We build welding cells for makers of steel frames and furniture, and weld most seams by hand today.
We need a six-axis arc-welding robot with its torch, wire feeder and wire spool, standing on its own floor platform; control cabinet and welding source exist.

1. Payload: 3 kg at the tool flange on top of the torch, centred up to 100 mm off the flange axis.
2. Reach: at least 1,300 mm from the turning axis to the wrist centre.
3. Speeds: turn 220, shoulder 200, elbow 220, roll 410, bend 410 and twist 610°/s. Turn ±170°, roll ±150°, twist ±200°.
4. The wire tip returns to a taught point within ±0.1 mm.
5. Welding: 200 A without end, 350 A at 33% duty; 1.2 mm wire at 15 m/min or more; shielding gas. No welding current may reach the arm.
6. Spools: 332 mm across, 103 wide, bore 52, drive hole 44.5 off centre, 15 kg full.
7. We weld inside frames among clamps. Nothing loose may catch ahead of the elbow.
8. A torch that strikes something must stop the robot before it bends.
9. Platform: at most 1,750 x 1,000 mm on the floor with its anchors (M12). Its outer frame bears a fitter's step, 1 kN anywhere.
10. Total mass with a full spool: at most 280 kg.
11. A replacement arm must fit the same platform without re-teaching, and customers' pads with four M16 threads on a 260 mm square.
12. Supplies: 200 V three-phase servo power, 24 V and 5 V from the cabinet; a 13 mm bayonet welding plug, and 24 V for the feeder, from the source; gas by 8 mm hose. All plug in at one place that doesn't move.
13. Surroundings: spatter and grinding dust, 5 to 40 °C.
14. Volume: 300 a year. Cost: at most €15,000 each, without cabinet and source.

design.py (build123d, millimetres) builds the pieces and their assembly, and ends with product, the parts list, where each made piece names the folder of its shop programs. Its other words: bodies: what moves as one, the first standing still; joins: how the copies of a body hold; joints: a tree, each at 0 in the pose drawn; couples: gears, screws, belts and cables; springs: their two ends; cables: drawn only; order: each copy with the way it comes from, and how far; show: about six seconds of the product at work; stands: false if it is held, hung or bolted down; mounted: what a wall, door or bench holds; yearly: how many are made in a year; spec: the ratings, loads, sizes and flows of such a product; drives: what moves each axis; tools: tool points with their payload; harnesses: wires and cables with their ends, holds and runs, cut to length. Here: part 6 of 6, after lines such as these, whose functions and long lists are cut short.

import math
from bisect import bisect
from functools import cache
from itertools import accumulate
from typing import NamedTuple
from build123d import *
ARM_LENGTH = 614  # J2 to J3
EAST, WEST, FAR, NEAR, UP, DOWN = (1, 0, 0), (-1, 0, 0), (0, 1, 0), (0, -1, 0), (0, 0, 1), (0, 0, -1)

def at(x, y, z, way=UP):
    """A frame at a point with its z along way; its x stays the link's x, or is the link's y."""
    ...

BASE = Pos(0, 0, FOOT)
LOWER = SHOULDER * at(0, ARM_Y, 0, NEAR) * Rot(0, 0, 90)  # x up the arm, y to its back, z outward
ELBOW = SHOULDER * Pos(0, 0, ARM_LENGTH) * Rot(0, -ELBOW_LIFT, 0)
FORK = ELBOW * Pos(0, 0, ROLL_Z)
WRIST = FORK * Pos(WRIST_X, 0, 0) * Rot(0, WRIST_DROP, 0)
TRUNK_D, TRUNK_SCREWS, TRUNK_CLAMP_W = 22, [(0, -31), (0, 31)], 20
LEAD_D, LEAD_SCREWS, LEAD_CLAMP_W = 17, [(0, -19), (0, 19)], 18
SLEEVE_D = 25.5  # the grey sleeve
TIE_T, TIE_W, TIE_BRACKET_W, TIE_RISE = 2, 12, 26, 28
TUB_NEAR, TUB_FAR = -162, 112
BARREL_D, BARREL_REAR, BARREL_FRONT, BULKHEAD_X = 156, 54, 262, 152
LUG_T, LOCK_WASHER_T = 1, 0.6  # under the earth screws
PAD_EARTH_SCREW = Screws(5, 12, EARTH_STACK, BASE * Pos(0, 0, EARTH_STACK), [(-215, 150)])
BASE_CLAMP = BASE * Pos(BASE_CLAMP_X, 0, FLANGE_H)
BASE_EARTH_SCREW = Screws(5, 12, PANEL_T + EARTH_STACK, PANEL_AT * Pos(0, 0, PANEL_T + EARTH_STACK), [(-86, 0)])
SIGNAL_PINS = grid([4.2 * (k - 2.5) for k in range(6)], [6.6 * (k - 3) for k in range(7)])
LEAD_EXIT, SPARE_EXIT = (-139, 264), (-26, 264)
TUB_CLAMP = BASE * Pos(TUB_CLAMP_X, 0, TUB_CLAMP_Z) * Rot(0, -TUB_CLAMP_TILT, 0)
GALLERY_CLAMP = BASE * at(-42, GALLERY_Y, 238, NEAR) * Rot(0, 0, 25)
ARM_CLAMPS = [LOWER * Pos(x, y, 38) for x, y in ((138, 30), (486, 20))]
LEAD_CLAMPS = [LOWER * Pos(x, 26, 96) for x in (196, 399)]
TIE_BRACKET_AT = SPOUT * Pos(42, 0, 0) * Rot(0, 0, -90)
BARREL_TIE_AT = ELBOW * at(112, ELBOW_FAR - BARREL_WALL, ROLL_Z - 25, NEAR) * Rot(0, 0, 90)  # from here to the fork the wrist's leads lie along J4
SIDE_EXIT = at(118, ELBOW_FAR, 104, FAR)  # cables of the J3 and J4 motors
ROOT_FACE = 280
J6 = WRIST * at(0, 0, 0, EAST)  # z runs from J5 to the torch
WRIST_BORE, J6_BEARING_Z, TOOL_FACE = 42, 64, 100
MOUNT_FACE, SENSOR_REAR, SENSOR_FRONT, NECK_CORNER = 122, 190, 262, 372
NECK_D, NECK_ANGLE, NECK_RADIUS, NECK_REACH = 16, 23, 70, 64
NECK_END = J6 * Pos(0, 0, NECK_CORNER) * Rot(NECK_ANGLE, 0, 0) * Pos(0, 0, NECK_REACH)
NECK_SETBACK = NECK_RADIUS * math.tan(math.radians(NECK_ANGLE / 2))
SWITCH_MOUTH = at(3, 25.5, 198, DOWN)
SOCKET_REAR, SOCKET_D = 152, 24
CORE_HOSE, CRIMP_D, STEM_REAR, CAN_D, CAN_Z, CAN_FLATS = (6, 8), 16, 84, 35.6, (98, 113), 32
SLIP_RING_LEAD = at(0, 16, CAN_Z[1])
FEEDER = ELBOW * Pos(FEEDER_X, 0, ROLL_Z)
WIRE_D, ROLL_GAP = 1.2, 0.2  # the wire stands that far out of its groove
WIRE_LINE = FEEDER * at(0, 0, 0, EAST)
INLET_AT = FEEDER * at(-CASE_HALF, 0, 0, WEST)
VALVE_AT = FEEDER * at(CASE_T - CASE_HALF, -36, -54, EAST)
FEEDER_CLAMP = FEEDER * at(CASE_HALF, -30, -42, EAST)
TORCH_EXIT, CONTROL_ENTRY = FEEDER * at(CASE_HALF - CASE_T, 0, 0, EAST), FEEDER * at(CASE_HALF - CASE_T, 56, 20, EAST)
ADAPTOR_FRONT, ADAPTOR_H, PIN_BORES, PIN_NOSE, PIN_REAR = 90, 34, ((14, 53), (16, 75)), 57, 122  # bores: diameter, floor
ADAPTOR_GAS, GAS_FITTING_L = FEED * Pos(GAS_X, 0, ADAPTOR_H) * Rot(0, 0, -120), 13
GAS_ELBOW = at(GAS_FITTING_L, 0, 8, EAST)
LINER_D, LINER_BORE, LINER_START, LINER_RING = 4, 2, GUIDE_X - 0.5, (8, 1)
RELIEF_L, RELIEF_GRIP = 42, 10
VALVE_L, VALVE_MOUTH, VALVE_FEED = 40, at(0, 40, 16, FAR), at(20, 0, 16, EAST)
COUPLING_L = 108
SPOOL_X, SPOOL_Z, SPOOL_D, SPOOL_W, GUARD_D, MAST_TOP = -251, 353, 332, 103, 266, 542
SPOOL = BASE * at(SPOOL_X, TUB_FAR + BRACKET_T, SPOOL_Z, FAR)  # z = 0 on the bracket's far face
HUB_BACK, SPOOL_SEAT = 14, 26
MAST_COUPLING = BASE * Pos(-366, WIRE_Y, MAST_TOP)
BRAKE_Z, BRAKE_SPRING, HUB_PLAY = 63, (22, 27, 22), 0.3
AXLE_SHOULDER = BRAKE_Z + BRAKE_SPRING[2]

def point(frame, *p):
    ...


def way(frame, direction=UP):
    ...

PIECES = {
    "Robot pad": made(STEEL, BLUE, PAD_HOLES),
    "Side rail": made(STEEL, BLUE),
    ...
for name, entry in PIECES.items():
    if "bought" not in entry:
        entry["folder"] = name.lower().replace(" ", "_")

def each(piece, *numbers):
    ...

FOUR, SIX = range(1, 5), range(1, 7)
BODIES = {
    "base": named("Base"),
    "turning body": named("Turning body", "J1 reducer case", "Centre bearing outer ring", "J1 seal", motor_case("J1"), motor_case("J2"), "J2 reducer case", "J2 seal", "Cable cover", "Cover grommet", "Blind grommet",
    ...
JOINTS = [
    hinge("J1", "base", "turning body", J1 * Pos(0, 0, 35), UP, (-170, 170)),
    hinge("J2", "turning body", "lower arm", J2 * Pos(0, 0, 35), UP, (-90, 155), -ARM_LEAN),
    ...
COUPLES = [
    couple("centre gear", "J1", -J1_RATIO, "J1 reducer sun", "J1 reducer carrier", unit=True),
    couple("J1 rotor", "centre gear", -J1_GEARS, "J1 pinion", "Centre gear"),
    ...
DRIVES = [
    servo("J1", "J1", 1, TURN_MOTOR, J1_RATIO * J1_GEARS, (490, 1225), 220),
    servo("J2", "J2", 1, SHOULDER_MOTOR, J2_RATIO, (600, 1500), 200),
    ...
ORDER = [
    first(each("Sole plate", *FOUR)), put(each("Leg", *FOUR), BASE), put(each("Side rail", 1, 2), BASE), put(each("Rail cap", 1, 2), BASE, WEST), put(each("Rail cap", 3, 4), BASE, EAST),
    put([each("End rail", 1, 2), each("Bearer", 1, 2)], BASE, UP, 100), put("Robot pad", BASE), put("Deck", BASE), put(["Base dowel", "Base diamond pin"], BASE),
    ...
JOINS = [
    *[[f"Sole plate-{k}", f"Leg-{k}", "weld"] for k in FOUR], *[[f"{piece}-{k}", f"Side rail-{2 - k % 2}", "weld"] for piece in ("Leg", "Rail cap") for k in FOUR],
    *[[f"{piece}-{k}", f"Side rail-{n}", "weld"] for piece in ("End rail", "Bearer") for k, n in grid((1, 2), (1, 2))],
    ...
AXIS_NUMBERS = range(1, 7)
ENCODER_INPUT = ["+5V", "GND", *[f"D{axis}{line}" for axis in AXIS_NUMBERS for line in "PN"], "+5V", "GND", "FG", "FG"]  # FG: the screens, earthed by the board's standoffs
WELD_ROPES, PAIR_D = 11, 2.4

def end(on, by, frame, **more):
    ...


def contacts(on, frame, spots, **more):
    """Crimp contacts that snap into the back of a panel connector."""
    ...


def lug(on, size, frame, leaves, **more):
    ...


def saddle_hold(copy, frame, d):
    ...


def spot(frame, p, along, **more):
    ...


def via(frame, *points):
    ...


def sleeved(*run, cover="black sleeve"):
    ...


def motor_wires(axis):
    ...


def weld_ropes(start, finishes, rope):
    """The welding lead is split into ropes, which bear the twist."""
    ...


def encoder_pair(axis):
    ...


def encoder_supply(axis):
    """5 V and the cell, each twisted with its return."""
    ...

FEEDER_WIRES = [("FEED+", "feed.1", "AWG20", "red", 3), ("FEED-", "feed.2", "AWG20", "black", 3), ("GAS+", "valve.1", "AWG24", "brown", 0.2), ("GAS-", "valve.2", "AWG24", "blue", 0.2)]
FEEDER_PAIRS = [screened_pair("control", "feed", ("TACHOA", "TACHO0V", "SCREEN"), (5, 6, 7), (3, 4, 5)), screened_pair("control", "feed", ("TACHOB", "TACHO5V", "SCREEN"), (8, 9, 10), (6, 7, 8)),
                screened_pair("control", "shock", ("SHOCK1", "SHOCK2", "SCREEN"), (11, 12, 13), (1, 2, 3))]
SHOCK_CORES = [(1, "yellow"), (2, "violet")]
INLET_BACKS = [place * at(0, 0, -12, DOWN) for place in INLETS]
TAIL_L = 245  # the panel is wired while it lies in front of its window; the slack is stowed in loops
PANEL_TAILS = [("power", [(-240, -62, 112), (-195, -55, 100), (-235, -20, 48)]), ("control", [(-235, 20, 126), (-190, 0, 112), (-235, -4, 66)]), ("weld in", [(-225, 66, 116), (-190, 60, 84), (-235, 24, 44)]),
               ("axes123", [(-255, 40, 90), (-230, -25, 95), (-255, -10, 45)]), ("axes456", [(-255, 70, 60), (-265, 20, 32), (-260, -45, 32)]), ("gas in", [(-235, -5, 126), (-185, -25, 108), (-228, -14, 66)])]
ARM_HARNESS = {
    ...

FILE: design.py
    "holds": {"box": spot(BASE, (-190, 0, 38), EAST), "base": saddle_hold("Trunk clamp-1", BASE_CLAMP, TRUNK_D), "tub": saddle_hold("Trunk clamp-2", TUB_CLAMP, TRUNK_D),
              "mains": spot(BASE, (-112, 66, 236), (1, 0, 0.6)), "gallery": saddle_hold("Arm clamp-3", GALLERY_CLAMP, SLEEVE_D),
              **{f"arm{k}": saddle_hold(f"Arm clamp-{k}", place, SLEEVE_D) for k, place in enumerate(ARM_CLAMPS, 1)},
              **{f"lead{k}": saddle_hold(f"Lead clamp-{k}", place, LEAD_D) for k, place in enumerate((*LEAD_CLAMPS, FEEDER_CLAMP), 1)},
              "spout": spot(TIE_BRACKET_AT, (0, 18, TIE_RISE + 13.5), FAR, tie="Tie bracket-1"), "dome": spot(ELBOW, (130, -114, 146), (0.6, 0.4, 0.7)),
              "side": spot(ELBOW * SIDE_EXIT, (0, 0, 16), UP), "barrel": spot(BARREL_TIE_AT, (8, 16, TIE_RISE + 4), NEAR, tie="Tie bracket-2"),
              "root": spot(FORK, (ROOT_FACE + 11, -12.5, 0), EAST, tie="Tie angle-1"), "case": spot(CONTROL_ENTRY, (0, 0, -18), DOWN)},
    "runs": [*[sleeved(name, TAIL_L, *via(BASE, *loop), "box", cover="ties") for name, loop in PANEL_TAILS], ["box", 28, "base"],
             sleeved("base", 554, *via(BASE, (-52, 0, 16), (0, 0, 64), (0, 0, 195), (0, 0, 272), (-48, 0, 319)), "tub", cover="black braid"),
             sleeved("tub", 125, *via(BASE, (-135, 25, 228)), "mains"),
             sleeved("mains", 220, *via(BASE, (-77, 100, 256), (-72, 180, 270)), "m1"), sleeved("mains", 235, *via(BASE, (-77, 100, 266), (-74, 180, 300)), "e1"),
             sleeved("mains", 310, *via(BASE, (-76, 95, 290), (-58, 148, 340), (-10, 162, 372)), "m2"), sleeved("mains", 330, *via(BASE, (-76, 100, 278), (-56, 160, 335), (0, 186, 366)), "e2"),
             sleeved("tub", 270, *via(BASE, (-140, -50, 212), (-120, -122, 206)), "gallery"),
             sleeved("gallery", 430, *via(BASE, (20, -131, 272), (101, -132, 354), (129, -130, 429)), "arm1", 352,
                     "arm2", 288, *via(LOWER, (ARM_LENGTH, -4, 50)), "spout", cover="dark grey sleeve 26"),
             ["spout", 48, "dome"], sleeved("dome", 176, *via(ELBOW, (128, -60, 150), (118, -14, 108)), "side"),
             sleeved("side", 150, "m3"), sleeved("side", 64, "m4"), sleeved("side", 170, "e3"), sleeved("side", 90, "e4"),
             sleeved("dome", 158, *via(ELBOW, (128, -80, 172), (95, -54, 182), (74, -38, 183)), "barrel", 200.5, *via(ELBOW, (160, -10.5, 200), (260, -10.5, 200)), "root"),
             sleeved("root", 38, "m5"), sleeved("root", 41.5, "e5"), sleeved("root", 92, *via(FORK, (335, -14, 10)), "m6"), sleeved("root", 104, *via(FORK, (330, 14, 14)), "e6"),
             sleeved("tub", 775, *via(BASE, (-135, -40, 234), (LEAD_EXIT[0], TUB_NEAR, LEAD_EXIT[1]), (-60, -215, 286), (60, -200, 345), (106, -186, 450)), "lead1", 205,
                     "lead2", 465, *via(LOWER, (ARM_LENGTH, 30, 100)), "lead3"),
             ["lead3", 90.5, "weld out"], sleeved("lead3", 150, *via(CONTROL_ENTRY, (-14, -16, 28), (0, 0, 4)), "case"),
             ["case", 105, "feed"], ["case", 285, *via(FEEDER, (78, -8, 50), (-60, -30, 50)), "valve"], ["case", 70, "shock"],
             ["case", 260, *via(FEEDER, (0, 58, 22), (-66, 56, -6), (-88, 25, -48)), "gas out"]],

    "wires": [*[wire for axis in AXIS_NUMBERS for wire in motor_wires(axis) + encoder_supply(axis)], *weld_ropes("weld in.1", ["weld out.1"] * WELD_ROPES, "6 mm2 PTFE flex"),
              *[[net, f"control.{pin}", to, f"{gauge} PTFE flex {colour}", amps] for pin, (net, to, gauge, colour, amps) in enumerate(FEEDER_WIRES, 1)]],
    "cables": [*[encoder_pair(axis) for axis in AXIS_NUMBERS], *FEEDER_PAIRS, {"kind": "black PU hose 6x4", "d": 6, "from": "gas in", "to": "gas out"}],
}
HARNESSES = [
    ARM_HARNESS,
    {"name": "Encoder inlet", "after": "Encoder board-1", "ends": {"inlet": contacts("Inlet", INLET_BACKS[1], SIGNAL_PINS[14:32]), "board": {"board": "Encoder board-1", "ref": "J1"}},
     "runs": [{"via": ["inlet", 75, "board"], "cover": "twisted"}],
     "wires": [[net, f"inlet.{pin}", f"board.{pin}", "AWG24 " + {"V": "red", "D": "black", "P": "blue", "N": "white", "G": "green"}[net[-1]], 0.3] for pin, net in enumerate(ENCODER_INPUT, 1)]},
    {"name": "Earth strap", "ends": {name: lug(screw, 5, screw.places[0] * Pos(0, 0, -LUG_T), leaves) for name, screw, leaves in (("base", BASE_EARTH_SCREW, (0, 0.8, -0.6)), ("pad", PAD_EARTH_SCREW, WEST))},
     "runs": [["base", 150, "pad"]], "wires": [["PE", "base.1", "pad.1", "6 mm2 flex green-yellow"]]},
    {"name": "Gas hose", "after": "@feed unit", "ends": {"valve": end("Gas valve", "fitting", VALVE_AT * Pos(0, 0, VALVE_L)), "socket": end("Gas fitting", "fitting", ADAPTOR_GAS * GAS_ELBOW)},
     "runs": [["valve", 160, "socket"]], "cables": [{"kind": "black PU hose 6x4", "d": 6, "from": "valve", "to": "socket"}]},
    # Ropes round a core hose, in which the gas flows along the spiral liner; both ends come swaged to pin and swivel
    {"name": "Torch cable", "after": "@power pin",
     "ends": {"feeder": end("Power pin", "lead", WIRE_LINE * Pos(0, 0, PIN_REAR), amps=350, mm2=50, pitch=1), "torch": end("Swivel stem", "lead", J6 * at(0, 0, STEM_REAR, DOWN), amps=350, mm2=50, pitch=1)},
     "holds": {"relief": spot(TORCH_EXIT, (0, 0, RELIEF_L - RELIEF_GRIP / 2), UP, by="Torch relief-1")},
     "runs": [sleeved("feeder", 19.5, "relief", 723, *via(FORK, (BARREL_REAR, 0, 0), (ROOT_FACE, 6, 0), (350, 10, 0), (440, 10, 14), (570, 5, 40)), *via(WRIST, (50, 0, 6)), "torch")],
     "wires": [*weld_ropes("feeder.1", ["torch.1"] * 3, "16 mm2 PTFE flex"), *[[f"SHOCK{k}", f"feeder.{k + 1}", f"torch.{k + 1}", f"AWG26 PTFE flex {colour}", 0.02] for k, colour in SHOCK_CORES]],
     "cables": [{"kind": "black PTFE core hose 8x6 round the steel spiral liner", "d": CORE_HOSE[1], "from": "feeder", "to": "torch"}]},
    {"name": "Sensor lead", "after": "@torch", "ends": {"swivel": end("Swivel housing", "lead", J6 * SLIP_RING_LEAD, pitch=1), "switch": end("Shock sensor", "M5 3", J6 * SWITCH_MOUTH)},
     "runs": [sleeved("swivel", 65, *via(J6, (0, 16, 124), (2, 22, 150)), "switch", cover="twisted")],
     "wires": [[f"SHOCK{k}", f"swivel.{k}", f"switch.{k}", f"AWG26 PTFE flex {colour}", 0.02] for k, colour in SHOCK_CORES]},
]


STICK_OUT = 90
CONDUIT_TAIL = 36  # how far the conduit reaches past each gland's shoulder
# 1,675 long between the glands' tips, which a low reach takes 1,460 apart; the slack loops out to the far side
CONDUIT = [*[["turning body", point(MAST_COUPLING, 0, 0, z), UP] for z in (-CONDUIT_TAIL, COUPLING_L)],
           ["turning body", point(BASE, -435, 340, 810), (-0.5, 1, 0)], ["turning body", point(BASE, -650, 730, 785), (-1, -0.1, 0.05)],
           ["elbow", point(BASE, -785, 570, 840), (0, -1, 0.35)], ["elbow", point(BASE, -660, 140, 960), (0.6, -0.8, 0.35)], *[["elbow", point(INLET_AT, 0, 0, z), way(INLET_AT, DOWN)] for z in (COUPLING_L, -CONDUIT_TAIL)]]

product = {
    "name": "Six-axis hollow-arm welding robot on a platform",
    "yearly": 300,
    "pieces": PIECES,
    "bodies": BODIES,
    "joins": JOINS,
    "joints": JOINTS,
    "couples": COUPLES,
    "drives": DRIVES,
    # The rated payload counts on top of the torch here
    "tools": [{"on": "Tool flange-1", "at": point(J6, 0, 0, TOOL_FACE), "payload_kg": 3}],
    "springs": [{"copy": "Brake spring-1", "from": ["spool", point(SPOOL, 0, 0, BRAKE_Z)], "to": ["turning body", point(SPOOL, 0, 0, AXLE_SHOULDER)]}],
    "harnesses": HARNESSES,
    # Supplies come from the controller's cabinet and the welding source, which are left out and hold the fuses; all enter at the base panel.
    #   200 V three-phase from six servo amplifiers, power inlet: J1 7.1 A (21 peak), J2 9.5 A (28) and J3 4.4 A (13) on 40 A contacts; J4 2.8 A (8.5), J5 and J6 0.9 A (2.8) on 10 A; an earth core each
    #   24 V from six brake relays, power inlet: 0.5 A each; the brakes close without current
    #   5 V, 0.6 A, Inlet-1: through the encoder board to six encoders, each with its serial pair; the board's cell keeps their turn counts
    #   24 V from the welding source, control socket: feed motor 3 A with its encoder, gas valve 0.2 A, shock sensor's break contact by way of the swivel's slip rings; signals in screened pairs
    #   40 V, 350 A, weld inlet: eleven ropes, crimped as one at each end, to the feeder's stud, copper link, torch adaptor, power pin, torch cable, swivel, power socket, sensor's core and contact band, neck conductor, tip holder, contact tip;
    #     it returns from the work by the source's own lead
    #   Shielding gas, 2 bar, gas inlet: hose through J1 and along the welding lead, valve, torch adaptor, power pin, core hose, swivel, neck conductor, tip holder, nozzle
    #   Earth: power inlet to each motor and, by its housing, to the base; a strap bonds the platform
    #   The stop buttons on cabinet and pendant, and the shock sensor, open the cabinet's two contactors, which cut amplifiers and brake relays
    # The lined wire conduit, the welding wire where it is bare, and both ends of the one spiral liner, whose middle lies in the torch cable's hose
    "cables": [{"d": 9, "finish": "black rubber", "through": CONDUIT},
               {"d": WIRE_D, "finish": "copper", "through": [["turning body", point(SPOOL, -132, -10, SPOOL_SEAT + SPOOL_W / 2), (0.1, 0, 1)], ["turning body", point(MAST_COUPLING, 0, 0, -CONDUIT_TAIL), UP]]},
               {"d": WIRE_D, "finish": "copper", "through": [["elbow", point(INLET_AT, 0, 0, -CONDUIT_TAIL), way(WIRE_LINE)], ["elbow", point(WIRE_LINE, 0, 0, PIN_NOSE), way(WIRE_LINE)]]},
               {"d": LINER_D, "finish": "bright steel", "through": [["elbow", point(WIRE_LINE, 0, 0, z), way(WIRE_LINE)] for z in (PIN_NOSE - 2, PIN_REAR)]},
               {"d": LINER_D, "finish": "bright steel", "through": [["swivel", point(J6, 0, 0, STEM_REAR), way(J6)], *[["flange", point(J6, 0, 0, z), way(J6)] for z in (SOCKET_REAR, NECK_CORNER - NECK_SETBACK)], *[["flange", point(NECK_END, 0, 0, z), way(NECK_END)] for z in (NECK_SETBACK - NECK_REACH, 38)]]},
               {"d": WIRE_D, "finish": "copper", "through": [["flange", point(NECK_END, 0, 0, z), way(NECK_END)] for z in (40, STICK_OUT)]}],
    "order": ORDER,
    "show": [{"move": {"J1": -45, "J2": 50, "J3": -22, "J4": 35, "J5": 10, "J6": -110}, "seconds": 1.6},
             {"move": {"J1": 40, "J4": -35, "J6": 110, "wire feed": 2880, "spool": 180}, "seconds": 3, "steady": True},
             {"move": {"J1": 0, "J2": 0, "J3": 0, "J4": 0, "J5": 55, "J6": 0}, "seconds": 1.4},
             {"move": {"J5": 0}, "seconds": 0.6}],
    "stands": False,
    "mounted": each("Sole plate", *FOUR),
    "spec": {"grams": 258000, "flows": [{"of": "shielding gas", "bar": 0.2, "in": point(J6, 0, 0, STEM_REAR + 4), "out": point(NECK_END, 6.5, 0, 60), "bore": 2}]},
}
